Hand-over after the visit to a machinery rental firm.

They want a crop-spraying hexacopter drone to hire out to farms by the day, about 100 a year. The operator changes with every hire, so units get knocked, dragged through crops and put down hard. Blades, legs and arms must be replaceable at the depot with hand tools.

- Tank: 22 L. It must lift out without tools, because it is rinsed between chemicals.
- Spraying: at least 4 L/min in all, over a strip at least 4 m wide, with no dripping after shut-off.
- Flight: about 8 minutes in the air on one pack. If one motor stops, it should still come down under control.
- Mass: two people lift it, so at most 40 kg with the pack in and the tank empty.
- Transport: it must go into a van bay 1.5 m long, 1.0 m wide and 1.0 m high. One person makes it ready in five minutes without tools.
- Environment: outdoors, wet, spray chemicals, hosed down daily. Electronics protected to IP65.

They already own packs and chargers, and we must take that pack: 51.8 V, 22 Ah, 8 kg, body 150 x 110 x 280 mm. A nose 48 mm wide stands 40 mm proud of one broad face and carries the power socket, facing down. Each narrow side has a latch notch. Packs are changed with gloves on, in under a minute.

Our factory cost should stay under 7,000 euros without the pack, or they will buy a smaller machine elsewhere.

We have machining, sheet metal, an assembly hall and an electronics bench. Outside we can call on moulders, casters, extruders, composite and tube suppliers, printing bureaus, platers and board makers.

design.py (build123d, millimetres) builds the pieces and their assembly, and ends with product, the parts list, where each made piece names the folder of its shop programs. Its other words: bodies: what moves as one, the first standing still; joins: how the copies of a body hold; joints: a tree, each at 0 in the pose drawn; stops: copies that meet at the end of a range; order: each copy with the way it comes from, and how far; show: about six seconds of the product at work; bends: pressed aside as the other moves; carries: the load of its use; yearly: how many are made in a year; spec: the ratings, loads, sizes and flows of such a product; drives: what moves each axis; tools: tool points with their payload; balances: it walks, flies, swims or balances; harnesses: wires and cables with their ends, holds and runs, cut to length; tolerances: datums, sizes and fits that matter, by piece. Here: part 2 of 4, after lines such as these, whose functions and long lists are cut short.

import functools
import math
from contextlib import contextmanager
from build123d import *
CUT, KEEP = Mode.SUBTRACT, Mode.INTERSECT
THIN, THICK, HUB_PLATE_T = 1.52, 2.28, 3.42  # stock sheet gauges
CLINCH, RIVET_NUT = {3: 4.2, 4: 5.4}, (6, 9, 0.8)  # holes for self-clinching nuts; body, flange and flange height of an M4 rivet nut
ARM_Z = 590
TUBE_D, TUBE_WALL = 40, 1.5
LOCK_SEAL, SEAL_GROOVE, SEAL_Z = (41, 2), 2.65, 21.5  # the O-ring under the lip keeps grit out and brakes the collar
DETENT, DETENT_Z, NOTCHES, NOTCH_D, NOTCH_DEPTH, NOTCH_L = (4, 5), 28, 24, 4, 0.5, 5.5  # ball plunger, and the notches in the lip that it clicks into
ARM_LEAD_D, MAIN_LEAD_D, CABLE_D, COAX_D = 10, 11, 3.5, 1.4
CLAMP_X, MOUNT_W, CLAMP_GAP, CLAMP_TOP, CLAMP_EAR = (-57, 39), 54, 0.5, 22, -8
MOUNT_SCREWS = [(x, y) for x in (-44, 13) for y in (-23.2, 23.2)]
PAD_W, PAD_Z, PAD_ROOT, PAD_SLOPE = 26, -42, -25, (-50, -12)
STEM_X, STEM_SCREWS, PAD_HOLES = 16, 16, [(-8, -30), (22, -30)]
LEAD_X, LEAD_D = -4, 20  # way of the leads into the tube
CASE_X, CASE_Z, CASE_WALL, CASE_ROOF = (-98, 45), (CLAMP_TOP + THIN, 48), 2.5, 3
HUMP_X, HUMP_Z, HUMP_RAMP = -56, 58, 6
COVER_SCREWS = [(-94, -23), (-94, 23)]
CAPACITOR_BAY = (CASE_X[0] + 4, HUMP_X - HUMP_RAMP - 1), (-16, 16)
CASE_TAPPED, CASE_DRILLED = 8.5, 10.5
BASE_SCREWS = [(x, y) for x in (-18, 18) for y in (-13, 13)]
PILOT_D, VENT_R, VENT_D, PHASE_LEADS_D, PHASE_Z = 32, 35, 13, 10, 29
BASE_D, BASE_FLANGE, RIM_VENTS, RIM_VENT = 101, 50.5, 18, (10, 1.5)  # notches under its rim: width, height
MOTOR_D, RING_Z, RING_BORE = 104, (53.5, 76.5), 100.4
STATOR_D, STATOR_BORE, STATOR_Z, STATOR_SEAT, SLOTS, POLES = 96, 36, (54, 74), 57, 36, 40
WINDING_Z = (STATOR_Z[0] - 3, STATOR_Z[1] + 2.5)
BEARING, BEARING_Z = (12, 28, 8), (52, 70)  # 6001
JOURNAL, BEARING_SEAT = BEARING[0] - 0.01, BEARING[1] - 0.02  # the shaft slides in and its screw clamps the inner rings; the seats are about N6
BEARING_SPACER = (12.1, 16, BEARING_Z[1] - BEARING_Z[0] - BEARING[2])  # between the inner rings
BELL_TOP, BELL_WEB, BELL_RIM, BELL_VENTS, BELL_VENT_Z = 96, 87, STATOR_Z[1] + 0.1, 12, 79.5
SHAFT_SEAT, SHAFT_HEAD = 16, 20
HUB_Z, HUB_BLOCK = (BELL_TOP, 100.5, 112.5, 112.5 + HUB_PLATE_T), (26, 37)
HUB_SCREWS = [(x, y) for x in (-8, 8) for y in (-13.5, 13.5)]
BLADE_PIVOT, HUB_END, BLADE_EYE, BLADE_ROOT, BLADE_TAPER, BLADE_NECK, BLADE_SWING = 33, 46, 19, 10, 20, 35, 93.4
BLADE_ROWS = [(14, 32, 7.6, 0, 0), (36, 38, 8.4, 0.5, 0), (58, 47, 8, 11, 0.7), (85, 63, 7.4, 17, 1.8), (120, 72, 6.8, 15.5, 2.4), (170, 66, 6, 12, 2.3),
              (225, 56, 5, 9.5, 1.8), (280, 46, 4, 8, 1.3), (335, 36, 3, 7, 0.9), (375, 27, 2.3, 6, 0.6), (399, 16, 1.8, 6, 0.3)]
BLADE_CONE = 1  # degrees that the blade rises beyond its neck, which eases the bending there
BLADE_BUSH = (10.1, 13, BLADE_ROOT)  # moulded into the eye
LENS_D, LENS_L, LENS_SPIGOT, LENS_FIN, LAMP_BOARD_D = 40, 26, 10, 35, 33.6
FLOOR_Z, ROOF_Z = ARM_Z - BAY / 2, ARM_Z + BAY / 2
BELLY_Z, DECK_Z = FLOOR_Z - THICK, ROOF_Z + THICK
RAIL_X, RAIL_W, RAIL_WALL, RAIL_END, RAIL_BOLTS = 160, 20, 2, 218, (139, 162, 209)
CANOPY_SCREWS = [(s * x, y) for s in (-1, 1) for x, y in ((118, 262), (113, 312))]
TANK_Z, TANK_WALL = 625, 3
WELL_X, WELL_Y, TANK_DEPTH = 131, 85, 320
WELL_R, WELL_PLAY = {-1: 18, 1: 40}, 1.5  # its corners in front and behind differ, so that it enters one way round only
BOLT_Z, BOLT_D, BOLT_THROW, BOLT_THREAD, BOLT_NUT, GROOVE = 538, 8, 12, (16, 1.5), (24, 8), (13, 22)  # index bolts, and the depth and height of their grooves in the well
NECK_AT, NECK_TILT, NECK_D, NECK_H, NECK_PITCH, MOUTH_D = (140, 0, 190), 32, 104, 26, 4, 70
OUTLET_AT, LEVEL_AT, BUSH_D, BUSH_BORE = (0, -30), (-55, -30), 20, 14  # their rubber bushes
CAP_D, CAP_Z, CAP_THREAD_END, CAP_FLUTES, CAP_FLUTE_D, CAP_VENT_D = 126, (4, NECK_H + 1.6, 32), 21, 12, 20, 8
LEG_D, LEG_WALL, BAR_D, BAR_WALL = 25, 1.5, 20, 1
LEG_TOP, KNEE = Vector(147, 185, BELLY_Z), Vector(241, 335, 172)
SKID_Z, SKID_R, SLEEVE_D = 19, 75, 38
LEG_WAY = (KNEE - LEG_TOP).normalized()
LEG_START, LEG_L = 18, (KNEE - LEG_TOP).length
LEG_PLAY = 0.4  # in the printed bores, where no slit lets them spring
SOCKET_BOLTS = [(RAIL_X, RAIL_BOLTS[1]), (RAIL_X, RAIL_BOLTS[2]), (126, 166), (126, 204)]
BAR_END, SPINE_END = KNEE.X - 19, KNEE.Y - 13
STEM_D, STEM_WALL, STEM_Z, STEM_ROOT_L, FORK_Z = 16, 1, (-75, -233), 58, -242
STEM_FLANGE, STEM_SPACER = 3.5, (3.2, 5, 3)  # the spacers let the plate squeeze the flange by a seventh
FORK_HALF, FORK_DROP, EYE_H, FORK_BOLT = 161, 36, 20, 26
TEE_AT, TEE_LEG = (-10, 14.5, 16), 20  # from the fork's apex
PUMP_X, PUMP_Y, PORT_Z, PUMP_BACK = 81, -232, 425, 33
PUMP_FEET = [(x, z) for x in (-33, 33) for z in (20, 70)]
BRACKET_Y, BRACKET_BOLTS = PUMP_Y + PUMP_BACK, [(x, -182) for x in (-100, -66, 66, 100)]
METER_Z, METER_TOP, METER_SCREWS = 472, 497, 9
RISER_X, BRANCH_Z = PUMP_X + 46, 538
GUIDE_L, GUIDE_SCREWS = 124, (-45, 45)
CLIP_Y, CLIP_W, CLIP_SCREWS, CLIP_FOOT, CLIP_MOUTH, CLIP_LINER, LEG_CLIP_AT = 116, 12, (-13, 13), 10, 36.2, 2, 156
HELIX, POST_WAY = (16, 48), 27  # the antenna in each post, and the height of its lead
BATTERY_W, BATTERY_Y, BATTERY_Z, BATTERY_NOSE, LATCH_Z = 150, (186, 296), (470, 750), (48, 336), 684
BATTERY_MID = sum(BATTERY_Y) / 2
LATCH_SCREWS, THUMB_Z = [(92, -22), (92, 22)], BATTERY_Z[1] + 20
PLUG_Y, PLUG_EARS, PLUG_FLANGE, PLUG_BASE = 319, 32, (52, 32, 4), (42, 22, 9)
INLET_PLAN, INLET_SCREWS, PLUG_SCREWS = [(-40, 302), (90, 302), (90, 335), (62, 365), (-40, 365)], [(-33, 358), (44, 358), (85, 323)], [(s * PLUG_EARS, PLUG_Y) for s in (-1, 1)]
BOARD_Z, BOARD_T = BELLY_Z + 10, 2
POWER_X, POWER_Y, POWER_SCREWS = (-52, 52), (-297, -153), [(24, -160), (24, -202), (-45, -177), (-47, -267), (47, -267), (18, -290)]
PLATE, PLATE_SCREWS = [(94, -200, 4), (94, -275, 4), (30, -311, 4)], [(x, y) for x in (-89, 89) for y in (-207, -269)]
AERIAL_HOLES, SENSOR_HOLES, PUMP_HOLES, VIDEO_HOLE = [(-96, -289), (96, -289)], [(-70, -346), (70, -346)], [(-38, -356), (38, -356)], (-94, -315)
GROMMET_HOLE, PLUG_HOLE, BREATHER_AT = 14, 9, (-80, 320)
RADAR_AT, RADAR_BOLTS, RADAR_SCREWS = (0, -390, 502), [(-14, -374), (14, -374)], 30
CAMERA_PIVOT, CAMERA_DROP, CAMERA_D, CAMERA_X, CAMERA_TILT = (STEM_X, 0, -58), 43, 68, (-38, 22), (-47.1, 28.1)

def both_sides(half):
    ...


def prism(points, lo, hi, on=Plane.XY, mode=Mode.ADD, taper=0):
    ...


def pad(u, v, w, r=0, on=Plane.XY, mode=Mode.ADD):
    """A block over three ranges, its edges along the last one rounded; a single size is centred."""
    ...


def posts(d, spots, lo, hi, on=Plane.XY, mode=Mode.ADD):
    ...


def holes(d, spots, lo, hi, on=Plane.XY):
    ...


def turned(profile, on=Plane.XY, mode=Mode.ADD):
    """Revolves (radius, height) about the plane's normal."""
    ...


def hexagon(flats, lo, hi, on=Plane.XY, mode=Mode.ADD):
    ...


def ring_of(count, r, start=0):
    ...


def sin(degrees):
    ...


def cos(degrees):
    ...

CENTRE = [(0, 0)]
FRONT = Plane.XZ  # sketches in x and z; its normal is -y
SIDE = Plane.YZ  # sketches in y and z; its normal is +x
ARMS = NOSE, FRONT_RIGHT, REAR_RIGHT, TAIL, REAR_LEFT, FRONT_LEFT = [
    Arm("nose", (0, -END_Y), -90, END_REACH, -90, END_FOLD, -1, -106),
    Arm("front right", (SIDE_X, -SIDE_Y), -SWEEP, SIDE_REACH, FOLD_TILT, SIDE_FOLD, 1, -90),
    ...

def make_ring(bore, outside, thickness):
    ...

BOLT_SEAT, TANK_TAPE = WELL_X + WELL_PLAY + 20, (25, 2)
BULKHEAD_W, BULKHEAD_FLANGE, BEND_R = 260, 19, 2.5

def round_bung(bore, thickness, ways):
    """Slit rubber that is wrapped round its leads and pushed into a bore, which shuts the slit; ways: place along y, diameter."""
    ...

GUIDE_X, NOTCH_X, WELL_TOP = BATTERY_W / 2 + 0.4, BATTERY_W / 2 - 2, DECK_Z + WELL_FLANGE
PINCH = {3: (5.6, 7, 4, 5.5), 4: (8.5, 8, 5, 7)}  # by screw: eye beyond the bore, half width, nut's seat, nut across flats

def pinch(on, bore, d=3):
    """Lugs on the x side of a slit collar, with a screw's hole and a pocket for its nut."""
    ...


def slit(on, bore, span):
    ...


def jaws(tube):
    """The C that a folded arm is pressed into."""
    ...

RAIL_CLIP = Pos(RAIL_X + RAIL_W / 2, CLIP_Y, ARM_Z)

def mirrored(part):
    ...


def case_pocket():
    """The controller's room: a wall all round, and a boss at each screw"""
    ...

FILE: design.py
def make_motor_mount():
    with BuildPart() as case:
        pad(CASE_X, MOUNT_W, (CASE_Z[0], HUMP_Z), 4)
        prism([(CASE_X[1], CASE_Z[1]), (HUMP_X, CASE_Z[1]), (HUMP_X, HUMP_Z - HUMP_RAMP), (HUMP_X - HUMP_RAMP, HUMP_Z), (CASE_X[1], HUMP_Z)], -MOUNT_W, MOUNT_W, FRONT, CUT)
        prism(case_pocket(), CASE_Z[0], CASE_Z[1] - CASE_ROOF, mode=CUT)
        pad(*CAPACITOR_BAY, (CASE_Z[0], HUMP_Z - CASE_WALL), 5, mode=CUT)
        holes(PILOT_D, CENTRE, CASE_Z[1] - CASE_ROOF, CASE_Z[1])
        holes(VENT_D, [(VENT_R, 0)], CASE_Z[1] - CASE_ROOF, CASE_Z[1])
        holes(4.5, BASE_SCREWS, *CASE_Z)
        holes(3, MOUNT_SCREWS + COVER_SCREWS, CASE_Z[0], CASE_Z[0] + CASE_TAPPED)
        holes(2.5, MOUNT_SCREWS + COVER_SCREWS, CASE_Z[0], CASE_Z[0] + CASE_DRILLED)
    return case.part


def make_mount_cover():
    with BuildPart() as cover:
        pad(CASE_X, MOUNT_W, (0, THIN), 4)
        holes(3.4, MOUNT_SCREWS + COVER_SCREWS, 0, THIN)
        holes(LEAD_D, [(LEAD_X, 0)], 0, THIN)
    return cover.part


def make_speed_controller():
    """A potted board: transistors under a heat spreader that lies against the mount's roof, capacitors in its hump; its tongue lies between the motor's screws"""
    with BuildPart() as unit:
        pad((-92, -24), 32, (34, 39), 3)
        pad((-30, 10), 17, (34, 39), 1)
        pad((5, 10), 17, (PHASE_Z - 3, 34), 1)
        pad((-55, -25), 28, (39, CASE_Z[1] - CASE_ROOF), 2)
        posts(14, [(-7.5, 45.5), (7.5, 45.5)], -91, -66, SIDE)
        for x in (-17, -7, 3):
            pad((x - 3, x + 3), 14, (39, 40.5))
    return unit.part


def make_phase_bung():
    return round_bung(VENT_D, CASE_ROOF, [(0, PHASE_LEADS_D)])


BASE_OUTSIDE = [(PILOT_D / 2 - 0.55, 45.5), (PILOT_D / 2 - 0.05, 46), (PILOT_D / 2 - 0.05, CASE_Z[1]), (BASE_D / 2 - 0.5, CASE_Z[1]), (BASE_D / 2, CASE_Z[1] + 0.5), (BASE_D / 2, BASE_FLANGE),
                (27, BASE_FLANGE), (27, STATOR_SEAT), (STATOR_BORE / 2 - 0.03, STATOR_SEAT), (STATOR_BORE / 2 - 0.03, 77), (STATOR_BORE / 2 - 0.6, 78)]
BASE_INSIDE = [(14.5, 45.5), (BEARING_SEAT / 2, 46), (BEARING_SEAT / 2, BEARING_Z[0] + BEARING[2]), (12.5, BEARING_Z[0] + BEARING[2]), (12.5, BEARING_Z[1]),
               (BEARING_SEAT / 2, BEARING_Z[1]), (BEARING_SEAT / 2, 77.5), (14.5, 78)]
RIM_SPOTS = ring_of(RIM_VENTS, BASE_D / 2 - 1)


def make_motor_base():
    with BuildPart() as base:
        turned(BASE_OUTSIDE + BASE_INSIDE[::-1])
        holes(VENT_D, ring_of(8, VENT_R), CASE_Z[1], STATOR_SEAT)
        holes(RIM_VENT[0], RIM_SPOTS, CASE_Z[1], CASE_Z[1] + RIM_VENT[1])
        holes(4, BASE_SCREWS, CASE_Z[1], STATOR_SEAT)
    return base.part


def make_stator():
    with BuildPart() as stator:
        with BuildSketch(Plane.XY.offset(STATOR_Z[0])):
            Circle(33)
            with PolarLocations(40, SLOTS):
                Rectangle(15, 3)
            with PolarLocations(STATOR_D / 2 - 0.85, SLOTS):
                Rectangle(1.5, 6.2)
            Circle(STATOR_BORE / 2, mode=CUT)
            with PolarLocations(25.5, 12):
                Circle(4.5, mode=CUT)
        extrude(amount=STATOR_Z[1] - STATOR_Z[0])
        holes(56, CENTRE, STATOR_Z[0], STATOR_SEAT)
    return stator.part


def make_winding():
    with BuildPart() as coil:
        pad(5.8, (WINDING_Z[0] + 0.5, WINDING_Z[1]), (34, 46), 2.4, SIDE)
        pad(3, STATOR_Z, (34, 46), 0, SIDE, CUT)
    with BuildPart() as winding:
        turned([(33, 0), (37, 0), (37, 2), (33, 2)], Plane.XY.offset(WINDING_Z[0]))
        with PolarLocations(0, SLOTS):
            add(coil.part)
    return winding.part


def make_magnet_ring():
    with BuildPart() as ring:
        posts(MOTOR_D, CENTRE, *RING_Z)
        holes(RING_BORE, CENTRE, *RING_Z)
        with BuildSketch(Plane.XY.offset(STATOR_Z[0])):
            with PolarLocations(STATOR_D / 2 + 1.5, POLES):
                Rectangle(2, 6)
        extrude(amount=STATOR_Z[1] - STATOR_Z[0])
    return ring.part


BELL_OUTSIDE = [(RING_BORE / 2 - 0.35, BELL_RIM), (RING_BORE / 2 - 0.03, BELL_RIM + 0.4), (RING_BORE / 2 - 0.03, RING_Z[1]), (MOTOR_D / 2, RING_Z[1]), (MOTOR_D / 2, 82.5), (MOTOR_D / 2 - 1.2, 83.7),
                (39, 85), (26, BELL_TOP)]
BELL_INSIDE = [(48.5, BELL_RIM), (48.5, 81.5), (37, 83), (31, BELL_WEB), (SHAFT_SEAT / 2, BELL_WEB), (SHAFT_SEAT / 2, BELL_TOP - 0.6), (SHAFT_SEAT / 2 + 0.6, BELL_TOP)]


def make_rotor_bell():
    with BuildPart() as bell:
        turned(BELL_OUTSIDE + BELL_INSIDE[::-1])
        holes(4, HUB_SCREWS, BELL_WEB, BELL_TOP)
        with Locations((0, 0, BELL_VENT_Z)), PolarLocations(MOTOR_D / 2 - 2, BELL_VENTS):
            Cylinder(2, 6, rotation=(0, 90, 0), mode=CUT)
    return bell.part


SHAFT_END = BEARING_Z[0] + 0.3  # short of the washer, which clamps both inner rings and their spacer against the shoulder
SHAFT_PROFILE = [(5.5, SHAFT_END), (JOURNAL / 2, SHAFT_END + 0.8), (JOURNAL / 2, BEARING_Z[1] + BEARING[2]), (SHAFT_SEAT / 2 - 0.2, BEARING_Z[1] + BEARING[2]), (SHAFT_SEAT / 2 - 0.2, BELL_WEB - 1),
                 (SHAFT_SEAT / 2 + 0.02, BELL_WEB), (SHAFT_SEAT / 2 + 0.02, BELL_TOP), (SHAFT_HEAD / 2 - 0.04, BELL_TOP), (SHAFT_HEAD / 2 - 0.04, BELL_TOP + 3), (SHAFT_HEAD / 2 - 0.6, BELL_TOP + 3.6)]


def make_bearing_spacer():
    return make_ring(*BEARING_SPACER)


def make_rotor_shaft():
    """Its head takes the thrust off the bell and centres the hub"""
    with BuildPart() as shaft:
        turned([(0, SHAFT_END), *SHAFT_PROFILE, (0, SHAFT_PROFILE[-1][1])])
        holes(5, CENTRE, SHAFT_END, SHAFT_END + 11)
        holes(4.2, CENTRE, SHAFT_END, SHAFT_END + 14)
    return shaft.part


HUB_PLAN = both_sides([(22, -19, 10), (HUB_END, -11, 10), (HUB_END, 11, 10), (22, 19, 10)])
HUB_PIVOTS = [(-BLADE_PIVOT, 0), (BLADE_PIVOT, 0)]


def hub_plate(lo, hi):
    prism(HUB_PLAN, lo, hi)
    holes(6.1, HUB_PIVOTS, lo, hi)


def make_hub():
    with BuildPart() as hub:
        hub_plate(*HUB_Z[:2])
        pad(*HUB_BLOCK, HUB_Z[1:3], 2)
        holes(SHAFT_HEAD, CENTRE, HUB_Z[0], HUB_Z[2])
        holes(4.5, HUB_SCREWS, HUB_Z[0], HUB_Z[2])
    return hub.part


def make_hub_plate():
    with BuildPart() as plate:
        hub_plate(0, HUB_PLATE_T)
        holes(12, CENTRE, 0, HUB_PLATE_T)
        holes(4.5, HUB_SCREWS, 0, HUB_PLATE_T)
    return plate.part


def blade_skin(row, hand, side):
    """One face of the aerofoil, from the leading to the trailing edge; side 1 is the back, -1 the pressure face. The sections' centroids lie on one line through the pivot."""
    x, chord, thick, pitch, camber = row
    points, rise = [], max(x - BLADE_NECK - 1, 0) * sin(BLADE_CONE)
    for f in (0, 0.012, 0.05, 0.14, 0.3, 0.5, 0.7, 0.87, 0.975, 1):
        half = thick * (1.4845 * math.sqrt(f) - 0.63 * f - 1.758 * f**2 + 1.4215 * f**3 - 0.518 * f**4) + 0.5 * f * (f < 1)
        points.append(Vector(x, hand * (0.46 - f) * chord * cos(pitch), rise + (0.36 - f) * chord * sin(pitch) + 4 * camber * f * (1 - f) + side * half))
    return Edge.make_spline(points, parameters=list(range(len(points))))


def blade_root():
    """The eye, which thins into the aerofoil."""
    r, t = BLADE_EYE, BLADE_ROOT / 2
    with BuildPart() as root:
        prism([(-r, -r, r - 0.5), (BLADE_TAPER + 4, -r, 10), (BLADE_NECK, -12, 3), (BLADE_NECK, 12, 3), (BLADE_TAPER + 4, r, 10), (-r, r, r - 0.5)], -t, t)
        for s in (-1, 1):
            prism([(BLADE_TAPER, s * t), (BLADE_NECK, s * 1.5), (BLADE_NECK, s * t)], -r, r, FRONT, CUT)
    return root.part


def blade(hand):
    with BuildPart() as piece:
        add(Solid.make_loft([Wire([blade_skin(row, hand, 1), blade_skin(row, hand, -1)]) for row in BLADE_ROWS]))
        add(blade_root())
        holes(BLADE_BUSH[1], CENTRE, -BLADE_ROOT, BLADE_ROOT)
    return piece.part


def make_anticlockwise_blade():
    return blade(1)


def make_clockwise_blade():
    return blade(-1)


def make_lamp_lens():
    r, spigot = LENS_D / 2, TUBE_D / 2 - TUBE_WALL - 0.05
    with BuildPart() as lens:
        turned([(0, 0), (r, 0), (r - 1.5, LENS_L - 5, 5), (0, LENS_L)])
        turned([(0, -LENS_SPIGOT), (spigot - 0.12, -LENS_SPIGOT), (spigot, 0), (0, 0)])
        # A fin underneath takes knocks
        prism([(10, -11), (LENS_FIN, -8, 4), (LENS_FIN, 8, 4), (10, 11)], 0, 16, taper=2)
        prism([(r - 1.2, -7.8, 1), (LENS_FIN - 2.2, -6, 2), (LENS_FIN - 2.2, 6, 2), (r - 1.2, 7.8, 1)], 0, 14, mode=CUT, taper=1)
        for k in range(1, 8):
            prism([(r - 3, -1), (r + 1.2, -1), (r + 1.2, 1), (r - 3, 1)], 0, 16, Plane.XY.rotated((0, 0, 45 * k)), taper=1)
        seat = LAMP_BOARD_D / 2 + 0.15
        turned([(0, -LENS_SPIGOT), (seat, -LENS_SPIGOT), (seat, 1.6 - LENS_SPIGOT), (16.3, 1.6 - LENS_SPIGOT), (15.8, LENS_L - 6.5, 3), (0, LENS_L - 2.2)], mode=CUT)
    return lens.part


def make_lamp_board():
    with BuildPart() as board:
        posts(LAMP_BOARD_D, CENTRE, 0, 1.6)
    return board.part


# ======== Landing gear
def leg_frame(side=1, end=1, along=0):
    """z runs down the leg, x points inboard."""
    way = Vector(side * LEG_WAY.X, end * LEG_WAY.Y, LEG_WAY.Z)
    return Plane(Vector(side * LEG_TOP.X, end * LEG_TOP.Y, LEG_TOP.Z) + way * along, Vector(-side, 0, 0) + way * LEG_WAY.X, way)


SOCKET_L, SOCKET_PINCH, TEE_SPAN, TEE_PINCHES, TEE_BOLT, SPINE_BOLTS = 72, 62, (-48, 44), (-38, 35), 46, (20, 34)


@functools.cache
def make_right_leg_socket():
    leg = Plane(Pos(-LEG_TOP) * leg_frame().location)
    bolts = [(x - LEG_TOP.X, y - LEG_TOP.Y) for x, y in SOCKET_BOLTS]
    with BuildPart() as socket:
        turned([(0, 0), (20, 0), (20, 22), (16.5, 46), (16.5, SOCKET_L, 1), (0, SOCKET_L)], leg)
        pad(80, 80, (0, 30), mode=CUT)
        pad((-28, 23), (-31, 32), (-11, 0), 7)
        pinch(leg.offset(SOCKET_PINCH), LEG_D, 4)
        turned([(0, LEG_START), (LEG_D / 2 + 0.05, LEG_START), (LEG_D / 2 + 0.05, SOCKET_L - 1), (LEG_D / 2 + 1, SOCKET_L), (0, SOCKET_L)], leg, CUT)
        holes(LEG_D + LEG_PLAY, CENTRE, LEG_START, 46, leg)
        slit(leg, LEG_D, (36, SOCKET_L))
        holes(5, bolts, -9.5, 0)
    return socket.part


def make_left_leg_socket():
    return mirrored(make_right_leg_socket())


def make_leg():
    return make_ring(LEG_D - 2 * LEG_WALL, LEG_D, LEG_L - LEG_START)


SKID_PLANE = Plane((KNEE.X + LEG_WAY.X * (SKID_Z - KNEE.Z) / LEG_WAY.Z, 0, SKID_Z), (0, 1, 0), (-LEG_WAY.Z, 0, LEG_WAY.X))
SKID_LEAN, SKID_RISE = math.degrees(math.asin(LEG_WAY.Y)), (SKID_Z - KNEE.Z) / LEG_WAY.Z
SKID_CORNER = KNEE.Y + SKID_RISE * LEG_WAY.Y


def bent_tube(points, d, bore):
    with BuildPart() as tube:
        with BuildLine() as path:
            FilletPolyline(*points, radius=SKID_R)
        with BuildSketch(Plane(Vector(points[0]), (0, 0, 1), Vector(points[1]) - Vector(points[0]))):
            Circle(d / 2)
            Circle(bore / 2, mode=CUT)
        sweep(path=path.line)
    return tube.part


def up_skid(length):
    return SKID_CORNER - length * sin(SKID_LEAN), length * cos(SKID_LEAN)


def make_skid():
    return bent_tube(both_sides([up_skid(SKID_RISE), (SKID_CORNER, 0)]), LEG_D, LEG_D - 2 * LEG_WALL)


def make_skid_sleeve():
    return bent_tube([up_skid(SKID_RISE - 54), (SKID_CORNER, 0), (243, 0)], SLEEVE_D, LEG_D - 1)


BAR_SEAT = Plane((0, 0, 0), (0, 1, 0), (math.sqrt(1 - LEG_WAY.X**2), 0, -LEG_WAY.X))  # the crossbar, seen from the knee


def bar_socket(on, start, bolt):
    """Takes a crossbar's end, with a bolt across it along x."""
    across = Plane(on.from_local_coords((0, 0, bolt)), on.z_dir, on.x_dir)
    turned([(0, 0), (13, 0), (13, bolt + 11, 1.5), (0, bolt + 11)], on)
    posts(10, CENTRE, -14, 14, across)
    holes(BAR_D + 0.3, CENTRE, start, bolt + 11, on)
    holes(3.5, CENTRE, -14, 14, across)
    hexagon(5.8, -14, -12, across, CUT)


def make_knee_tee():
    with BuildPart() as tee:
        turned([(0, TEE_SPAN[0]), (15.5, TEE_SPAN[0], 1), (15.5, TEE_SPAN[1], 1), (0, TEE_SPAN[1])])
        bar_socket(BAR_SEAT, KNEE.X - BAR_END - 0.5, TEE_BOLT)
        for z in TEE_PINCHES:
            pinch(Plane.XY.offset(z), LEG_D)
        holes(LEG_D + 0.1, CENTRE, *TEE_SPAN)
        holes(LEG_D + LEG_PLAY, CENTRE, -26, 20)
        slit(Plane.XY, LEG_D, (TEE_SPAN[0], -22))
        slit(Plane.XY, LEG_D, (14, TEE_SPAN[1]))
    return tee.part


SPINE_SEAT = Plane((0, 0, 0), (1, 0, 0), (0, 1, 0))


def make_spine_tee():
    bolts = [(s * SPINE_BOLTS[0], 0) for s in (-1, 1)]
    with BuildPart() as tee:
        turned([(0, -33), (13, -33, 1.5), (13, 33, 1.5), (0, 33)], SIDE)
        bar_socket(SPINE_SEAT, KNEE.Y - SPINE_END - 0.5, SPINE_BOLTS[1])
        pad(56, 24, (-14, -6), 3)
        posts(10, bolts, 0, 12)
        holes(BAR_D + 0.3, CENTRE, -33, 33, SIDE)
        holes(3.5, bolts, -14, 14)
        holes(6.4, bolts, 12, 14)
    return tee.part


BAR_BOLTS = Plane((0, 0, 0), (1, 0, 0), leg_frame(1, -1).y_dir)  # square to the crossbar and to its legs


def make_crossbar():
    with BuildPart() as bar:
        posts(BAR_D, CENTRE, -BAR_END, BAR_END, SIDE)
        holes(BAR_D - 2 * BAR_WALL, CENTRE, -BAR_END, BAR_END, SIDE)
        holes(3.4, [(s * (KNEE.X - TEE_BOLT), 0) for s in (-1, 1)], -BAR_D, BAR_D, BAR_BOLTS)
        holes(3.4, [(s * SPINE_BOLTS[0], 0) for s in (-1, 1)], -BAR_D, BAR_D)
    return bar.part


def make_spine_tube():
    with BuildPart() as bar:
        posts(BAR_D, CENTRE, -SPINE_END, SPINE_END, FRONT)
        holes(BAR_D - 2 * BAR_WALL, CENTRE, -SPINE_END, SPINE_END, FRONT)
        holes(3.4, [(s * (KNEE.Y - SPINE_BOLTS[1]), 0) for s in (-1, 1)], -BAR_D, BAR_D, SIDE)
    return bar.part


LEG_CLIP = leg_frame(1, -1, LEG_CLIP_AT)
LEG_CLIP_Y = LEG_CLIP.origin.Y - 14


@functools.cache
def make_right_leg_clip():
    home = Pos(-LEG_CLIP.origin)
    leg, tube = Plane(home * LEG_CLIP.location), Plane(home * REAR_RIGHT.folded(LEG_CLIP_Y).location)
    foot, top = tube.to_local_coords(leg.origin), Vector(0, 0, 0)
    across = Vector(-foot.Y, foot.X).normalized()
    with BuildPart() as clip:
        turned([(0, -23), (15.5, -23, 1), (15.5, 23, 1), (0, 23)], leg)
        prism([tuple(p)[:2] for p in (foot + across * 10, foot - across * 10, top - across * 7, top + across * 7)], -5, 5, tube)
        jaws(tube)
        pinch(leg, LEG_D)
        holes(LEG_D + 0.1, CENTRE, -60, 30, leg)
        slit(leg, LEG_D, 48)
    return clip.part


def make_left_leg_clip():
    return mirrored(make_right_leg_clip())


RADAR_RING, RADAR_DROP = Plane((0, 0, 0), (0, 0, 1), (0, 1, 0)), 34


def make_radar_clamp():
    with BuildPart() as clamp:
        posts(BAR_D + 6, CENTRE, -14, 14, RADAR_RING)
        prism(both_sides([(6, -8), (6, 4 - RADAR_DROP, 5), (28, 4 - RADAR_DROP, 1), (28, -RADAR_DROP)]), -10, 10, FRONT)
        pinch(RADAR_RING, BAR_D)
        holes(BAR_D + 0.1, CENTRE, -14, 14, RADAR_RING)
        slit(RADAR_RING, BAR_D, 30)
        holes(3.5, [(-22, 0), (22, 0)], -RADAR_DROP, -20)
    return clamp.part


# ======== Spray gear
def make_stem_root():
    """Rubber, so that the stem gives way when it meets the crop."""
    seat = STEM_Z[0] - PAD_Z
    with BuildPart() as root:
        pad(44, PAD_W, (-STEM_FLANGE, 0), 10)
        turned([(0, -STEM_FLANGE), (11.8, -STEM_FLANGE), (10, -STEM_ROOT_L, 1), (0, -STEM_ROOT_L)])
        holes(STEM_D, CENTRE, -STEM_ROOT_L, seat)
        holes(11, CENTRE, seat, 0)
        holes(STEM_SPACER[1], [(s * STEM_SCREWS, 0) for s in (-1, 1)], -STEM_FLANGE, 0)
    return root.part


def make_stem_plate():
    with BuildPart() as plate:
        pad(44, 30, (0, THICK), 12)
        holes(24.4, CENTRE, 0, THICK)
        holes(3.4, [(s * STEM_SCREWS, 0) for s in (-1, 1)], 0, THICK)
    return plate.part


def make_stem():
    with BuildPart() as stem:
        add(make_ring(STEM_D - 2 * STEM_WALL, STEM_D, STEM_Z[0] - STEM_Z[1]))
        holes(3.4, [(0, FORK_Z + FORK_BOLT - STEM_Z[1])], -STEM_D, STEM_D, FRONT)
    return stem.part


FORK_BEAM, FORK_H = Plane((0, 0, 0), (0, 1, 0), (FORK_HALF, 0, EYE_H / 2 - FORK_DROP)), 13


def fork_channel():
    """Cores the fork's arm out from below"""
    with BuildPart() as core:
        prism(both_sides([(4.1, -FORK_H / 2 - 6), (3, FORK_H / 2 - 2.8, 2)]), 0, FORK_HALF, FORK_BEAM)
        prism([(4.4, -FORK_DROP), (7.4, 10), (FORK_HALF - 10, 10), (FORK_HALF - 8.5, -FORK_DROP)], -5, 5, FRONT, KEEP)
    return core.part


def fork_form():
    shoulder = STEM_Z[1] - FORK_Z
    with BuildPart() as arm:
        turned([(0, -8.5), (STEM_D / 2, -8.5), (STEM_D / 2 - 0.3, shoulder), (6.8, shoulder), (6.45, 38, 1), (0, 38)])
        prism(both_sides([(6.3, -FORK_H / 2), (5.5, FORK_H / 2, 4.5)]), 0, FORK_HALF, FORK_BEAM)
        prism([(-12, -12), (STEM_D / 2 + 0.3, -12), (STEM_D / 2 + 0.3, 0), (-12, 0)], -9, 40, mode=CUT, taper=-0.6)
        turned([(0, -5.5), (3.9, -5.5), (4.4, 38), (0, 38)], mode=CUT)
        turned([(5.15, 0), (9.2, 0), (9.3, 3.4), (9, EYE_H), (5.4, EYE_H)], Plane((FORK_HALF, 0, -FORK_DROP)))
        turned([(0, 0), (5.15, 0), (5.4, EYE_H), (0, EYE_H)], Plane((FORK_HALF, 0, -FORK_DROP)), CUT)
    return arm.part


def make_fork_arm():
    """Two of them, back to back, make the fork and its spigot in the stem."""
    with BuildPart() as arm:
        add(fork_form())
        add(fork_channel(), mode=CUT)
        holes(3.5, [(0, 0), (0, FORK_BOLT)], -10, 10, FRONT)
    return arm.part


def make_suction_hose():
    return make_ring(8, 12, PUMP_X - 38)


def make_riser_hose():
    return make_ring(5, 8, BRANCH_Z - PORT_Z - 16)


PUMP_WEB = [(108, 0), (108, -45, 6), (121, -58, 6), (121, -126, 6), (38, -126, 6), (38, -102, 6)]  # below the belly
PUMP_WINDOW, PUMP_FLANGE = (24, (-40, -13)), 26
RADAR_WEB, RADAR_FLANGE = [(22, 0), (22, -34, 6), (40, -48, 4), (40, -72, 4)], 23


def angle_bracket(web, flange):
    """Sheet that hangs from the belly: the web's front lies in y = 0, and the flange points back."""
    prism([(0, -200), (0, 0, BEND_R + THICK), (flange, 0), (flange, -THICK), (THICK, -THICK, BEND_R), (THICK, -200)], -150, 150, SIDE)
    prism(both_sides(web), -flange, 0, FRONT, KEEP)


def pump_screws():
    return [(s * PUMP_X + x, PORT_Z + z - BELLY_Z) for s in (-1, 1) for x, z in PUMP_FEET]


def make_pump_bracket():
    with BuildPart() as bracket:
        angle_bracket(PUMP_WEB, PUMP_FLANGE)
        pad(*PUMP_WINDOW, 10, 8, FRONT, CUT)
        holes(CLINCH[4], pump_screws(), -5, 0, FRONT)
        holes(3.6, [(s * METER_SCREWS, METER_Z - BELLY_Z) for s in (-1, 1)], -5, 0, FRONT)
        holes(4.5, [(x, y - BRACKET_Y) for x, y in BRACKET_BOLTS], -THICK, 0)
    return bracket.part


def make_radar_bracket():
    with BuildPart() as bracket:
        angle_bracket(RADAR_WEB, RADAR_FLANGE)
        holes(3.4, [(s * RADAR_SCREWS, RADAR_AT[2] - BELLY_Z) for s in (-1, 1)], -5, 0, FRONT)
        holes(3.4, [(x, y - RADAR_AT[1]) for x, y in RADAR_BOLTS], -THICK, 0)
    return bracket.part


def make_camera_bracket():
    """Origin on the tilt axis; the camera's barrel meets the plate at both ends of its tilt."""
    top = PAD_Z - CAMERA_PIVOT[2]
    with BuildPart() as bracket:
        pad((-41, 23), PAD_W, (top - 6, top), 2)
        prism([(-10, top - 6), (-6, -6.5, 5.5), (6, -6.5, 5.5), (10, top - 6)], -12, 12, FRONT)
        pad(30, 16, (-10, top - 6), mode=CUT)
        holes(4.3, CENTRE, -12, 12, FRONT)
        holes(3.5, [(s * STEM_SCREWS, 0) for s in (-1, 1)], 0, top)
        holes(6.4, [(s * STEM_SCREWS, 0) for s in (-1, 1)], 0, top - 4)
    return bracket.part


# ======== Boards
VOLTS, HOVER_AMPS, PHASE_AMPS, PUMP_AMPS, AVIONICS_AMPS = 51.8, 29, 32, 1.2, 0.5  # hovering on a full tank
MAIN_AMPS, MOST_AMPS = 6 * HOVER_AMPS + 2 * PUMP_AMPS + AVIONICS_AMPS, 250
# Each arm's power socket on the distribution board's edge; x points out of its mouth
ARM_PORTS = {NOSE: Pos(0, POWER_Y[0]) * Rot(0, 0, -90), FRONT_RIGHT: Pos(POWER_X[1], -246), REAR_RIGHT: Pos(POWER_X[1], -220),
             TAIL: Pos(POWER_X[0], -194) * Rot(0, 0, 180), REAR_LEFT: Pos(POWER_X[0], -220) * Rot(0, 0, 180), FRONT_LEFT: Pos(POWER_X[0], -246) * Rot(0, 0, 180)}
PUMP_PORTS, TRUNK_AT, FEED_AT = (-38, 38), (0, -176), (14, -178)
TRUNK = ["GND", "M4", "M5", "M6", "P1", "M1", "P2", "M2", "M3", "GND"]  # throttle lines of motors and pumps
PLUG_PINS, TERMINAL_W, TERMINAL_H, TERMINAL_PITCH, TERMINAL_HOLE, LUG_T = 10, 13, 13.5, 26, 1.6, 3.5
TERMINAL_PINS = [(a * 2.54, b * 2.54) for a in range(-2, 3) for b in range(-2, 3)]
MAINS, INLET = Pos(40, -179, BOARD_Z + BOARD_T), Pos(58, 333, BOARD_Z + BOARD_T) * Rot(0, 0, -20)  # between each board's two terminals; their leads leave along x


def terminals(pair):
    """Plus, then minus."""
    return [pair * Pos(0, s * TERMINAL_PITCH / 2) for s in (-1, 1)]


def board(plan, screws, pair):
    with BuildPart() as plate:
        prism([(x, y, 3) for x, y in plan], 0, BOARD_T)
        holes(3.2, screws, 0, BOARD_T)
        holes(TERMINAL_HOLE, [tuple((at * Pos(pin)).position)[:2] for at in terminals(pair) for pin in TERMINAL_PINS], 0, BOARD_T)
    return plate.part


def make_distribution_board():
    return board(both_sides([(POWER_X[1], y) for y in POWER_Y]), POWER_SCREWS, MAINS)


def make_connector_board():
    with BuildPart() as plate:
        add(board(INLET_PLAN, INLET_SCREWS + PLUG_SCREWS, INLET))
        holes(8.2, [(s * PLUG_PINS, PLUG_Y) for s in (-1, 1)], 0, BOARD_T)
    return plate.part


def make_terminal_shroud():
    """Slips over a pair of terminals: it parts plus from minus, and keeps the lugs from turning and off the board."""
    half, w = TERMINAL_PITCH / 2, TERMINAL_W / 2 + 0.3
    with BuildPart() as shroud:
        pad((-13, 22), 2 * TERMINAL_PITCH - 2, (0, 22), 1)
        for y in (-half, half):
            pad((-11.5, 30), (y - 10.5, y + 10.5), (1.5, 22), 1, mode=CUT)
            pad(2 * w, (y - w, y + w), (0, 1.5), mode=CUT)
    return shroud.part

# ======== Bought units
def make_battery():
    """Origin under the middle of the pack"""
    depth, top = BATTERY_Y[1] - BATTERY_Y[0], BATTERY_Z[1] - BATTERY_Z[0]
    mouth = BOARD_Z + BOARD_T + 10 - BATTERY_Z[0]
    with BuildPart() as pack:
        pad(BATTERY_W, depth, (0, top), 9)
        chamfer(pack.edges().group_by(Axis.Z)[0] + pack.edges().group_by(Axis.Z)[-1], 3)
        pad(BATTERY_NOSE[0], (0, BATTERY_NOSE[1] - BATTERY_MID), (mouth, top - 40), 6)
        pad(37.6, (PLUG_Y - BATTERY_MID - 9.8, PLUG_Y - BATTERY_MID + 9.8), (mouth, mouth + 17), 4, mode=CUT)  # its contacts float
        prism(both_sides([(60, top - 1), (52, top + 34, 10)]), -11, 11, FRONT)
        prism(both_sides([(48, top), (43, top + 23, 5)]), -11, 11, FRONT, CUT)
        for s in (-1, 1):
            pad((s * NOTCH_X, s * BATTERY_W), 28, (LATCH_Z - BATTERY_Z[0], LATCH_Z - BATTERY_Z[0] + 12), mode=CUT)
            for x in (-58, -46, -34, 34, 46, 58):
                pad((x - 3, x + 3), (s * (depth / 2 - 2), s * depth), (20, top - 50), mode=CUT)
        holes(12, [(40, 32)], top - 1, top)
        holes(4, [(x, 32) for x in (-30, -15, 0, 15)], top - 1, top)
    return pack.part


def make_battery_plug():
    with BuildPart() as plug:
        pad(*PLUG_FLANGE[:2], (0, PLUG_FLANGE[2]), 5)
        pad(2 * PLUG_EARS + 8, 9, (0, PLUG_FLANGE[2]), 4)
        pad(*PLUG_BASE[:2], (0, PLUG_BASE[2]), 4)
        pad(36, 18, (PLUG_BASE[2], 26), 4)
        chamfer(plug.edges().group_by(Axis.Z)[-1], 1.5)
        holes(8, [(-PLUG_PINS, 0), (PLUG_PINS, 0)], 10, 26)
        holes(3.2, [(-PLUG_EARS, 0), (PLUG_EARS, 0)], 0, PLUG_FLANGE[2])
        posts(8, [(-PLUG_PINS, 0), (PLUG_PINS, 0)], -4, 0)
    return plug.part


def make_terminal():
    with BuildPart() as terminal:
        pad(TERMINAL_W, TERMINAL_W, (0, TERMINAL_H), 0.5)
        holes(8, CENTRE, 2.5, TERMINAL_H)
        with Locations(*[(x, y, -1.5) for x, y in TERMINAL_PINS]):
            Box(1.1, 1.1, 3)
    return terminal.part


HOSE_D = 8


def clip_eye(d):
    return -d / 2 - 2


def make_adhesive_clip(d):
    """Drawn shut, without the slit through which it opens"""
    with BuildPart() as clip:
        pad(16, 16, (-1.5, 0), 2)
        posts(d + 3, [(0, clip_eye(d))], -4, 4, FRONT)
        holes(d, [(0, clip_eye(d))], -4, 4, FRONT)
    return clip.part


def make_ear_clamp():
    with BuildPart() as clamp:
        posts(12.6, CENTRE, 0, 7)
        prism(both_sides([(1.2, 5), (1.2, 7), (3, 7, 0.8), (3, 9, 0.8)]), 0, 7)
        holes(11.4, CENTRE, 0, 7)
    return clamp.part


def make_module(length, width, height):
    """A cased unit on its adhesive pad"""
    with BuildPart() as unit:
        pad(length - 6, width - 6, (0, 1), 2)
        pad(length, width, (1, height + 1), 3)
        chamfer(unit.edges().group_by(Axis.Z)[-1], 1)
        pad(length - 14, width - 14, (height + 0.6, height + 1), 2, mode=CUT)
    return unit.part


def make_satellite_antenna():
    with BuildPart() as unit:
        turned([(0, 0), (13, 0), (13, 3), (5, 5), (5, 20), (25, 23), (25, 37, 6), (0, 38)])
    return unit.part


def make_obstacle_radar():
    with BuildPart() as unit:
        pad(92, 50, (0, 28), 7, FRONT)
        chamfer(unit.edges().group_by(Axis.Y)[0], 3)
        pad(76, 34, (27, 28), 3, FRONT, CUT)
        holes(3, [(s * RADAR_SCREWS, 0) for s in (-1, 1)], 0, 8, FRONT)
    return unit.part


def make_terrain_radar():
    with BuildPart() as unit:
        turned([(0, 0), (34, 0), (42, -8, 2), (42, -34, 6), (0, -38)])
        holes(3, [(-22, 0), (22, 0)], -8, 0)
    return unit.part


def make_status_lamp():
    with BuildPart() as unit:
        pad(60, (-26, 12), (-8, 0), 3)
        pad(52, (-34, -7), (-8, 28), 5, FRONT)
        pad(32, (-30, -16), (26, 28), 2, FRONT, CUT)
        holes(3, [(s * SPINE_BOLTS[0], 0) for s in (-1, 1)], -7, 0)
    return unit.part


def make_status_window():
    with BuildPart() as pane:
        pad(32, (-30, -16), (26, 29), 2, FRONT)
    return pane.part


CAMERA_AXIS = Plane((0, 0, -CAMERA_DROP), (0, 1, 0), (1, 0, 0))


def make_camera():
    (back, front), r = CAMERA_X, CAMERA_D / 2
    with BuildPart() as unit:
        turned([(0, back - 6), (r - 8, back - 6), (r, back), (r, front), (29, front), (29, front - 3), (23, front - 3), (23, front), (19, front), (17, front - 4), (10, front - 1.5), (0, front - 0.5)], CAMERA_AXIS)
        posts(7, ring_of(4, r, 45), front - 14, front - 1, CAMERA_AXIS)
        prism([(-7, -12), (-7, 7, 6.5), (7, 7, 6.5), (7, -12)], -8, 8, FRONT)
        holes(4.2, CENTRE, -8, 8, FRONT)
    return unit.part


def make_camera_light():
    with BuildPart() as ring:
        turned([(23, CAMERA_X[1] - 3), (29, CAMERA_X[1] - 3), (29, CAMERA_X[1] + 1, 1), (23, CAMERA_X[1] + 1, 1)], CAMERA_AXIS)
    return ring.part


def make_pump():
    """Origin between the ports; the feet lie toward +y. The head hangs down, and is fitted with its inlet toward the tee."""
    with BuildPart() as pump:
        pad(40, 44, (-14, 24), 6)
        pad(36, 34, (-34, -14), 5)
        pad(52, 52, (12, 30), 8)
        turned([(0, 30), (29, 30), (29, 82, 3), (20, 82), (20, 89, 2), (0, 89)])
        posts(8, CENTRE, -38, 38, SIDE)
        posts(14, CENTRE, -22, 22, SIDE)
        posts(12, [(-9, -2), (9, -2)], 20, 25, FRONT)
        posts(5, [(-19, 20), (19, 20), (0, 20)], 24, 28, FRONT)
        for z in (20, 70):
            pad(76, (z - 7, z + 7), (-PUMP_BACK, 4 - PUMP_BACK), 4, FRONT)
            pad(30, (z - 7, z + 7), (-PUMP_BACK, -20), 0, FRONT)
        holes(4.5, PUMP_FEET, -PUMP_BACK, 4 - PUMP_BACK, FRONT)
        holes(5.5, CENTRE, -38, 38, SIDE)
    return pump.part


def push_ports(ports):
    """Push-fit sockets that meet at the origin: way, length, and the hose that each takes."""
    Sphere(max(hose for _, _, hose in ports) / 2 + 1.8)
    for k, (way, length, hose) in enumerate(ports):
        r = hose / 2
        turned([(0, 0), (r + 1 + 0.2 * k, 0), (r + 1 + 0.2 * k, length - 14), (r + 2.5, length - 12), (r + 2.5, length - 3), (r + 1.2, length - 3), (r + 1.2, length - 1.5), (r + 2.4, length - 1.5),
                (r + 2.4, length), (0, length)], Plane((0, 0, 0), z_dir=way))
    for k, (way, length, hose) in enumerate(ports):
        turned([(0, -2), (hose / 2 - 1.3 - 0.1 * k, -2), (hose / 2 - 1.3 - 0.1 * k, length - 14), (hose / 2, length - 14), (hose / 2, length), (0, length)], Plane((0, 0, 0), z_dir=way), CUT)


def make_suction_tee():
    with BuildPart() as tee:
        push_ports([((1, 0, 0), 30, 12), ((-1, 0, 0), 30, 12), ((0, 0, 1), 28, 12)])
    return tee.part


def make_pump_elbow():
    with BuildPart() as elbow:
        push_ports([((-1, 0, 0), 22, 8), ((0, 0, 1), 22, 8)])
    return elbow.part


def make_branch_tee():
    with BuildPart() as tee:
        push_ports([((0, 1, 0), 22, 8), ((0, -1, 0), 22, 8), ((0, 0, -1), 22, 8)])
    return tee.part


def make_stem_tee():
    eyes = [(s * TEE_AT[0], FORK_BOLT - TEE_AT[2]) for s in (-1, 1)]
    with BuildPart() as tee:
        pad(28, (3, 14), (STEM_D / 2 - TEE_AT[1], -2), 3, FRONT)
        push_ports([((1, 0, 0), TEE_LEG, 6), ((-1, 0, 0), TEE_LEG, 6), ((0, 0, 1), TEE_LEG + 2, 8)])
        holes(3.3, eyes, -10, 0, FRONT)
    return tee.part


def make_flow_meter():
    top, stem = METER_TOP - METER_Z, PORT_Z + 14 - METER_Z
    with BuildPart() as meter:
        turned([(0, -PUMP_BACK), (14, -PUMP_BACK), (14, -14), (17, -14), (17, 14, 2), (11, 14), (11, 16, 1), (0, 16)], FRONT)
        turned([(0, stem), (6, stem), (6, -18), (9, -18), (9, top), (0, top)])
        holes(8, CENTRE, stem, top)
        holes(3, [(s * METER_SCREWS, 0) for s in (-1, 1)], -PUMP_BACK, 8 - PUMP_BACK, FRONT)
    return meter.part


def make_nozzle_body():
    """Origin under the fork's eye; the drip valve points along x."""
    with BuildPart() as body:
        turned([(0, -38), (7, -38), (7, -30), (8.5, -30), (8.5, -24), (10, -22), (10, 0), (5, 0), (5, EYE_H + 7), (0, EYE_H + 7)])
        turned([(0, 0), (9.5, 0), (9.5, 15), (15, 15), (15, 27.5), (13.5, 29), (9, 29), (8.5, 39.5), (7, 41), (0, 41)], Plane((0, 0, -14), z_dir=(1, 0, 0)))
        posts(4, ring_of(8, 14.5), 16, 27, Plane((0, 0, -14), z_dir=(1, 0, 0)))
        holes(4, CENTRE, -38, EYE_H + 7)
    return body.part


def make_nozzle_cap():
    with BuildPart() as cap:
        turned([(7, -30), (11.5, -30), (12.5, -46), (8, -52), (6.7, -59.5), (5, -61.3), (0.6, -62), (0.6, -57), (2, -54), (2, -38), (7, -38)])
        posts(5, ring_of(6, 12), -46, -33)
    return cap.part


def make_nozzle_fitting():
    with BuildPart() as fitting:
        hexagon(13, 0, 9)
        turned([(0, 9), (5.5, 9), (5.5, 14), (4, 14), (4, 15), (5.5, 15), (5.5, 16.5), (0, 16.5)])
        holes(10, CENTRE, 0, 8.5)
        holes(4, CENTRE, 0, 17)
    return fitting.part


def make_tank_bush():
    """Drawn free: hole and stem squeeze its wall by a seventh."""
    inside, outside = BUSH_BORE / 2 - 0.2, BUSH_D / 2 + 0.3
    with BuildPart() as bush:
        turned([(inside, -3), (14, -3), (14, 0), (outside, 0), (outside, TANK_WALL + 0.3), (outside + 0.5, TANK_WALL + 0.8), (outside - 1.3, 9), (inside, 9)])
    return bush.part


BARBED_STEM = [(10, -3), (BUSH_BORE / 2, -3), (BUSH_BORE / 2, 9.2), (BUSH_BORE / 2 + 0.5, 9.2), (BUSH_BORE / 2 - 0.5, 13)]


def make_tank_outlet():
    """An elbow under the tank, whose stem ends in a strainer inside."""
    with BuildPart() as elbow:
        turned([(0, -24), (10, -24, 3), *BARBED_STEM, (6.5, 30, 2), (0, 30)])
        turned([(0, 0), (8.5, 0), (8.5, 30), (7, 30), (7, 32), (8.5, 32), (8.5, 34), (0, 34)], Plane((0, 0, -14), z_dir=(0, -1, 0)))
        holes(9, CENTRE, -19, 28)
        holes(8, [(0, -14)], 0, 34, FRONT)
        for x in (-2.5, 0, 2.5):
            pad((x - 0.6, x + 0.6), 20, (10, 27), mode=CUT)
    return elbow.part


def make_level_switch():
    """Its tip falls dry just before the outlet's strainer does."""
    with BuildPart() as switch:
        turned([(0, -22), (5, -22), (7, -16), (7, -6), (10, -6), *BARBED_STEM, (5, 27), (0, 32)])
    return switch.part


def make_filler_strainer():
    with BuildPart() as basket:
        turned([(0, -50), (28, -50), (MOUTH_D / 2 - 1, 0), (42, 0), (42, 1.2), (MOUTH_D / 2 - 2, 1.2), (27, -49), (0, -49)])
        holes(5, CENTRE + ring_of(6, 10) + ring_of(12, 21), -51, -48)
    return basket.part


def make_vent_valve():
    r, under = CAP_VENT_D / 2, CAP_Z[1] - CAP_Z[2]
    with BuildPart() as valve:
        turned([(1, under - 3), (r - 0.6, under - 3), (r + 0.6, under), (r, under), (r, 0), (10, 0), (9, 4, 2), (1, 4)])
    return valve.part


def make_grommet(hole, ways=None):
    """Open, or split with a way for each lead: place along y, diameter. The split is left out"""
    groove, lip = hole / 2, hole / 2 + 1.5
    with BuildPart() as grommet:
        turned([(0, -1.5), (lip - 0.6, -1.5), (lip, 0), (groove, 0), (groove, THICK), (lip, THICK), (lip - 0.6, THICK + 1.5), (0, THICK + 1.5)])
        for y, d in [(0, hole - 3)] if ways is None else ways:
            holes(d, [(0, y)], -2, THICK + 2)
    return grommet.part


# The seals in the belly: where each sits, and its ways
GLANDS = {"Aerial gland": (AERIAL_HOLES, [(-2.5, COAX_D), (2.5, COAX_D)]), "Pump gland": (PUMP_HOLES, [(0, 4.7)]),
          "Left sensor gland": (SENSOR_HOLES[:1], [(-2.3, 6.7), (3.9, CABLE_D)]), "Right sensor gland": (SENSOR_HOLES[1:], [(-2.8, 3.9), (2.8, 3.9)])}


def make_bay_breather():
    """A plug with a membrane under its cap."""
    with BuildPart() as vent:
        add(make_grommet(PLUG_HOLE, []))
        turned([(0, -4), (6, -4, 1), (6, -2.2), (4, -2.2), (4, -1.5), (0, -1.5)])
    return vent.part


def make_heading_antenna():
    with BuildPart() as unit:
        turned([(0, 0), (HELIX[0] / 2, 0, 0.5), (HELIX[0] / 2, HELIX[1], 0.5), (0, HELIX[1])])
    return unit.part


BOLT_NOSE, BOLT_HEAD = BOLT_SEAT - WELL_X - WELL_PLAY, 8


def make_index_bolt_body():
    """Origin under its hexagon; the spring inside, and the notch that rests the knob when it is pulled and turned, are left out"""
    with BuildPart() as body:
        turned([*shank(BOLT_THREAD[0], BOLT_NOSE), (0, 0)])
        hexagon(19, 0, BOLT_HEAD)
        holes(BOLT_D + 0.06, CENTRE, -BOLT_NOSE, BOLT_HEAD)
        holes(11, CENTRE, -BOLT_NOSE, BOLT_THROW - 9)
    return body.part


def make_index_bolt_nut():
    with BuildPart() as nut:
        hexagon(BOLT_NUT[0], 0, BOLT_NUT[1])
        holes(BOLT_THREAD[0], CENTRE, 0, BOLT_NUT[1])
    return nut.part


def make_index_bolt_pin():
    r, tip = BOLT_D / 2, -BOLT_NOSE - BOLT_THROW
    with BuildPart() as pin:
        turned([(0, tip), (r - 0.8, tip), (r, tip + 0.8), (r, -12), (5.45, -12), (5.45, -9), (r, -9), (r, BOLT_HEAD), (9, BOLT_HEAD), (9, BOLT_HEAD + 11, 2), (14, BOLT_HEAD + 15, 1),
                (14, BOLT_HEAD + 21, 3), (0, BOLT_HEAD + 22)])
    return pin.part


# ======== Standard parts: a screw without a lock nut takes medium-strength thread lock, or a nylon patch where that would craze the plastic
def shank(d, length):
    return [(0, -length), (0.38 * d, -length), (d / 2, 0.12 * d - length), (d / 2, 0)]


def make_cap_screw(d, length):
    head, key = {3: (5.5, 2.5), 4: (7, 3)}[d]
    with BuildPart() as screw:
        turned([*shank(d, length), (head / 2, 0), (head / 2, 0.9 * d), (0.45 * head, d), (0, d)])
        hexagon(key, 0.45 * d, d, mode=CUT)
    return screw.part


def make_button_screw(d, length):
    head, key = {3: (5.7, 2), 4: (7.6, 2.5), 5: (9.5, 3), 6: (10.5, 4), 8: (14, 5)}[d]
    with BuildPart() as screw:
        turned([*shank(d, length), (head / 2, 0), (head / 2, 0.08 * d), (0.45 * head, 0.22 * d), (0.62 * key, 0.55 * d), (0, 0.55 * d)])
        hexagon(key, 0.2 * d, d, mode=CUT)
    return screw.part


def make_lock_nut(d):
    flats, body, top = {3: (5.5, 2.4, 4), 4: (7, 3.2, 5), 6: (10, 5.2, 7)}[d]
    with BuildPart() as nut:
        hexagon(flats, 0, body)
        turned([(0, body), (0.47 * flats, body), (0.4 * flats, top), (0, top)])
        holes(d, CENTRE, 0, top)
    return nut.part


def make_clinch_nut(d):
    body, height = {3: (6.3, 1.5), 4: (7.9, 2)}[d]
    with BuildPart() as nut:
        turned([(d / 2, -0.9), (CLINCH[d] / 2, -0.9), (CLINCH[d] / 2, 0), (body / 2, 0), (body / 2, height), (d / 2, height)])
    return nut.part


def make_rivet_nut():
    """Drawn without the bulge that setting it raises behind the wall"""
    body, flange, height = RIVET_NUT
    with BuildPart() as nut:
        turned([(2, -10), (body / 2, -10), (body / 2, 0), (flange / 2, 0), (flange / 2, height), (2.4, height), (2.4, -4.5), (2, -4.5)])
    return nut.part


def make_canopy_standoff():
    with BuildPart() as post:
        hexagon(5.5, 0, 12)
        posts(3, CENTRE, -5, 0)
        holes(3, CENTRE, 4, 12)
    return post.part


def make_bearing_inner_ring():
    return make_ring(BEARING[0], 17.1, BEARING[2])


def make_bearing_outer_ring():
    _, outside, width = BEARING
    with BuildPart() as ring:
        turned([(8.6, 0.3), (11.8, 0.3), (11.8, 0), (outside / 2 - 0.3, 0), (outside / 2, 0.3), (outside / 2, width - 0.3), (outside / 2 - 0.3, width), (11.8, width), (11.8, width - 0.3), (8.6, width - 0.3)])
    return ring.part


def make_pin(d, length, bore=0):
    """A dowel, or with a bore a spring pin as driven in."""
    r, c = d / 2, 0.1 * d
    with BuildPart() as pin:
        turned([(bore / 2, 0), (r - c, 0), (r, c), (r, length - c), (r - c, length), (bore / 2, length)])
    return pin.part


def make_lock_detent():
    """Drawn with its ball pressed in, as it stands between two notches"""
    d, length = DETENT
    with BuildPart() as detent:
        turned([(0, 0), (d / 2 - 0.3, 0), (d / 2, 0.3), (d / 2, length - 0.3), (1, length - 0.3), (0.4, length), (0, length)])
    return detent.part


def make_lock_seal():
    with BuildPart() as ring:
        Torus(sum(LOCK_SEAL) / 2, LOCK_SEAL[1] / 2)
    return ring.part


def make_insert():
    with BuildPart() as insert:
        turned([(2, -8), (2.5, -8), (2.5, 0), (2, 0)])
    return insert.part


# ======== Assembly: each copy's place, body, joins and step
PLACES, BODIES, JOINS, ORDER, JOINTS, STOPS, DRIVES = {}, {"frame": []}, [], [], [], [], []
BENCH = [ORDER]
UP, DOWN, HOME, FLIP = (0, 0, 1), (0, 0, -1), Location(), Rot(180, 0, 0)
HALVES, RAILS, HANDS = {-1: Rot(0, 0, 180), 1: HOME}, {1: "Side rail-1", -1: "Side rail-2"}, {1: "Right", -1: "Left"}


def xyz(vector):
    return [round(v, 4) for v in Vector(vector)]


def point(at, *local):
    return xyz((at * Pos(*local)).position)


def way(at, local):
    return xyz((at * Pos(local)).position - at.position)


def place(piece, at, body="frame"):
    PLACES.setdefault(piece, []).append(at)
    copy = f"{piece}-{len(PLACES[piece])}"
    BODIES.setdefault(body, []).append(copy)
    return copy


def step(copies, source=UP, travel=80, **how):
    BENCH[-1].append({"put": copies, **(how or ({"from": xyz(source), "travel": travel} if BENCH[-1] else {}))})
    return copies


def fit(piece, at, source=UP, travel=80, body="frame"):
    """Puts one copy; source is the way that it comes from, in its own coordinates."""
    return step([place(piece, at, body)], way(at, source), travel)[0]


def fit_all(piece, places, body="frame", travel=70):
    """Puts screws, nuts and the like, each along its own z."""
    return step([place(piece, at, body) for at in places], way(places[0], UP), travel)


def join(how, a, *others):
    JOINS.extend([a, b, how] for b in others)
    return a


@contextmanager
def aside(name, source=UP, travel=80):
    """What is fitted in this block is built apart, and then put as one."""
    BENCH.append([])
    yield
    steps = BENCH.pop()
    BENCH[-1].append({"group": name, "steps": steps})
    step(["@" + name], source, travel)


def bolt_across(at, screw, head, nut, d=3, body="frame"):
    """A screw along z whose head lies at height head, and its lock nut at height nut."""
    fit(f"Lock nut M{d}", at * Pos(0, 0, nut) * FLIP, travel=12, body=body)
    return fit(screw, at * Pos(0, 0, head), travel=35, body=body)


def pinch_bolt(at, bore, d=3, body="frame"):
    eye, half, seat, _ = PINCH[d]
    bolt_across(at * Pos(bore / 2 + eye, 0, 0) * Rot(-90, 0, 0), {3: "Cap screw M3x16", 4: "Cap screw M4x20"}[d], half, -seat, d, body)


def lined_clip(piece, at, arm, y):
    """The clip that holds this arm, folded, where it passes y."""
    clip = fit(piece, at)
    arm.liner = fit("Clip liner", arm.folded(y).offset(-CLIP_W / 2).location)
    return join("glue", clip, arm.liner)


def clinch(sheet, d, spots, z, turn=HOME):
    join("press", sheet, *fit_all(f"Clinch nut M{d}", [Pos(x, y, z) * turn for x, y in spots], travel=10))


def quarter(side, end):
    """Turns a piece of the rear right corner, which is alike above and below, into another corner."""
    return HALVES[end] * Rot(0, 90 - 90 * side * end, 0)


def build_rail(side):
    with aside(f"rail {side}"):
        rail = fit("Side rail", Pos(side * RAIL_X, 0, ARM_Z) * Rot(0, 90 - 90 * side, 0))
        for end in HALVES:
            with aside(f"rail plug {side} {end}", (0, end, 0), 100):
                plug = fit("Rail plug", Pos(side * RAIL_X, 0, ARM_Z) * quarter(side, end))
                join("glue", plug, rail, *fit_all("Crush tube", [Pos(side * RAIL_X, end * y, FLOOR_Z + RAIL_WALL) for y in RAIL_BOLTS]))
        join("crimp", rail, *fit_all("Rivet nut M4", [Pos(side * RAIL_X, y, ROOF_Z) for y in GUIDE_SCREWS]),
             *fit_all("Rivet nut M4", [Pos(side * RAIL_CLIP.position.X, CLIP_Y, ARM_Z + z) * Rot(0, side * 90, 0) for z in CLIP_SCREWS]))


DUCT_BUNGS, GLAND_AT = {}, {}
CAMERA_CLIP, LEVEL_CLIP = Pos(-48, -331, ROOF_Z) * Rot(0, 0, 53), Pos(-28, BRACKET_Y + THICK, 478) * FRONT.location


def build_upper_decks():
    with aside("front upper deck"):
        front = fit("Front upper deck", Pos(0, 0, ROOF_Z))
        clinch(front, 3, PLATE_SCREWS + [(x, -y) for x, y in CANOPY_SCREWS], ROOF_Z, FLIP)
        join("snap", front, *fit_all("Grommet", [Pos(x, y, ROOF_Z) for x, y in [*AERIAL_HOLES, *SENSOR_HOLES, VIDEO_HOLE]]))
        join("glue", fit("Cable clip", CAMERA_CLIP, DOWN), front)
    with aside("rear upper deck"):
        rear = fit("Rear upper deck", Pos(0, 0, ROOF_Z))
        clinch(rear, 3, CANOPY_SCREWS, ROOF_Z, FLIP)
        clinch(rear, 4, [(s * x, BATTERY_MID + y) for s in (-1, 1) for x, y in LATCH_SCREWS], ROOF_Z, FLIP)
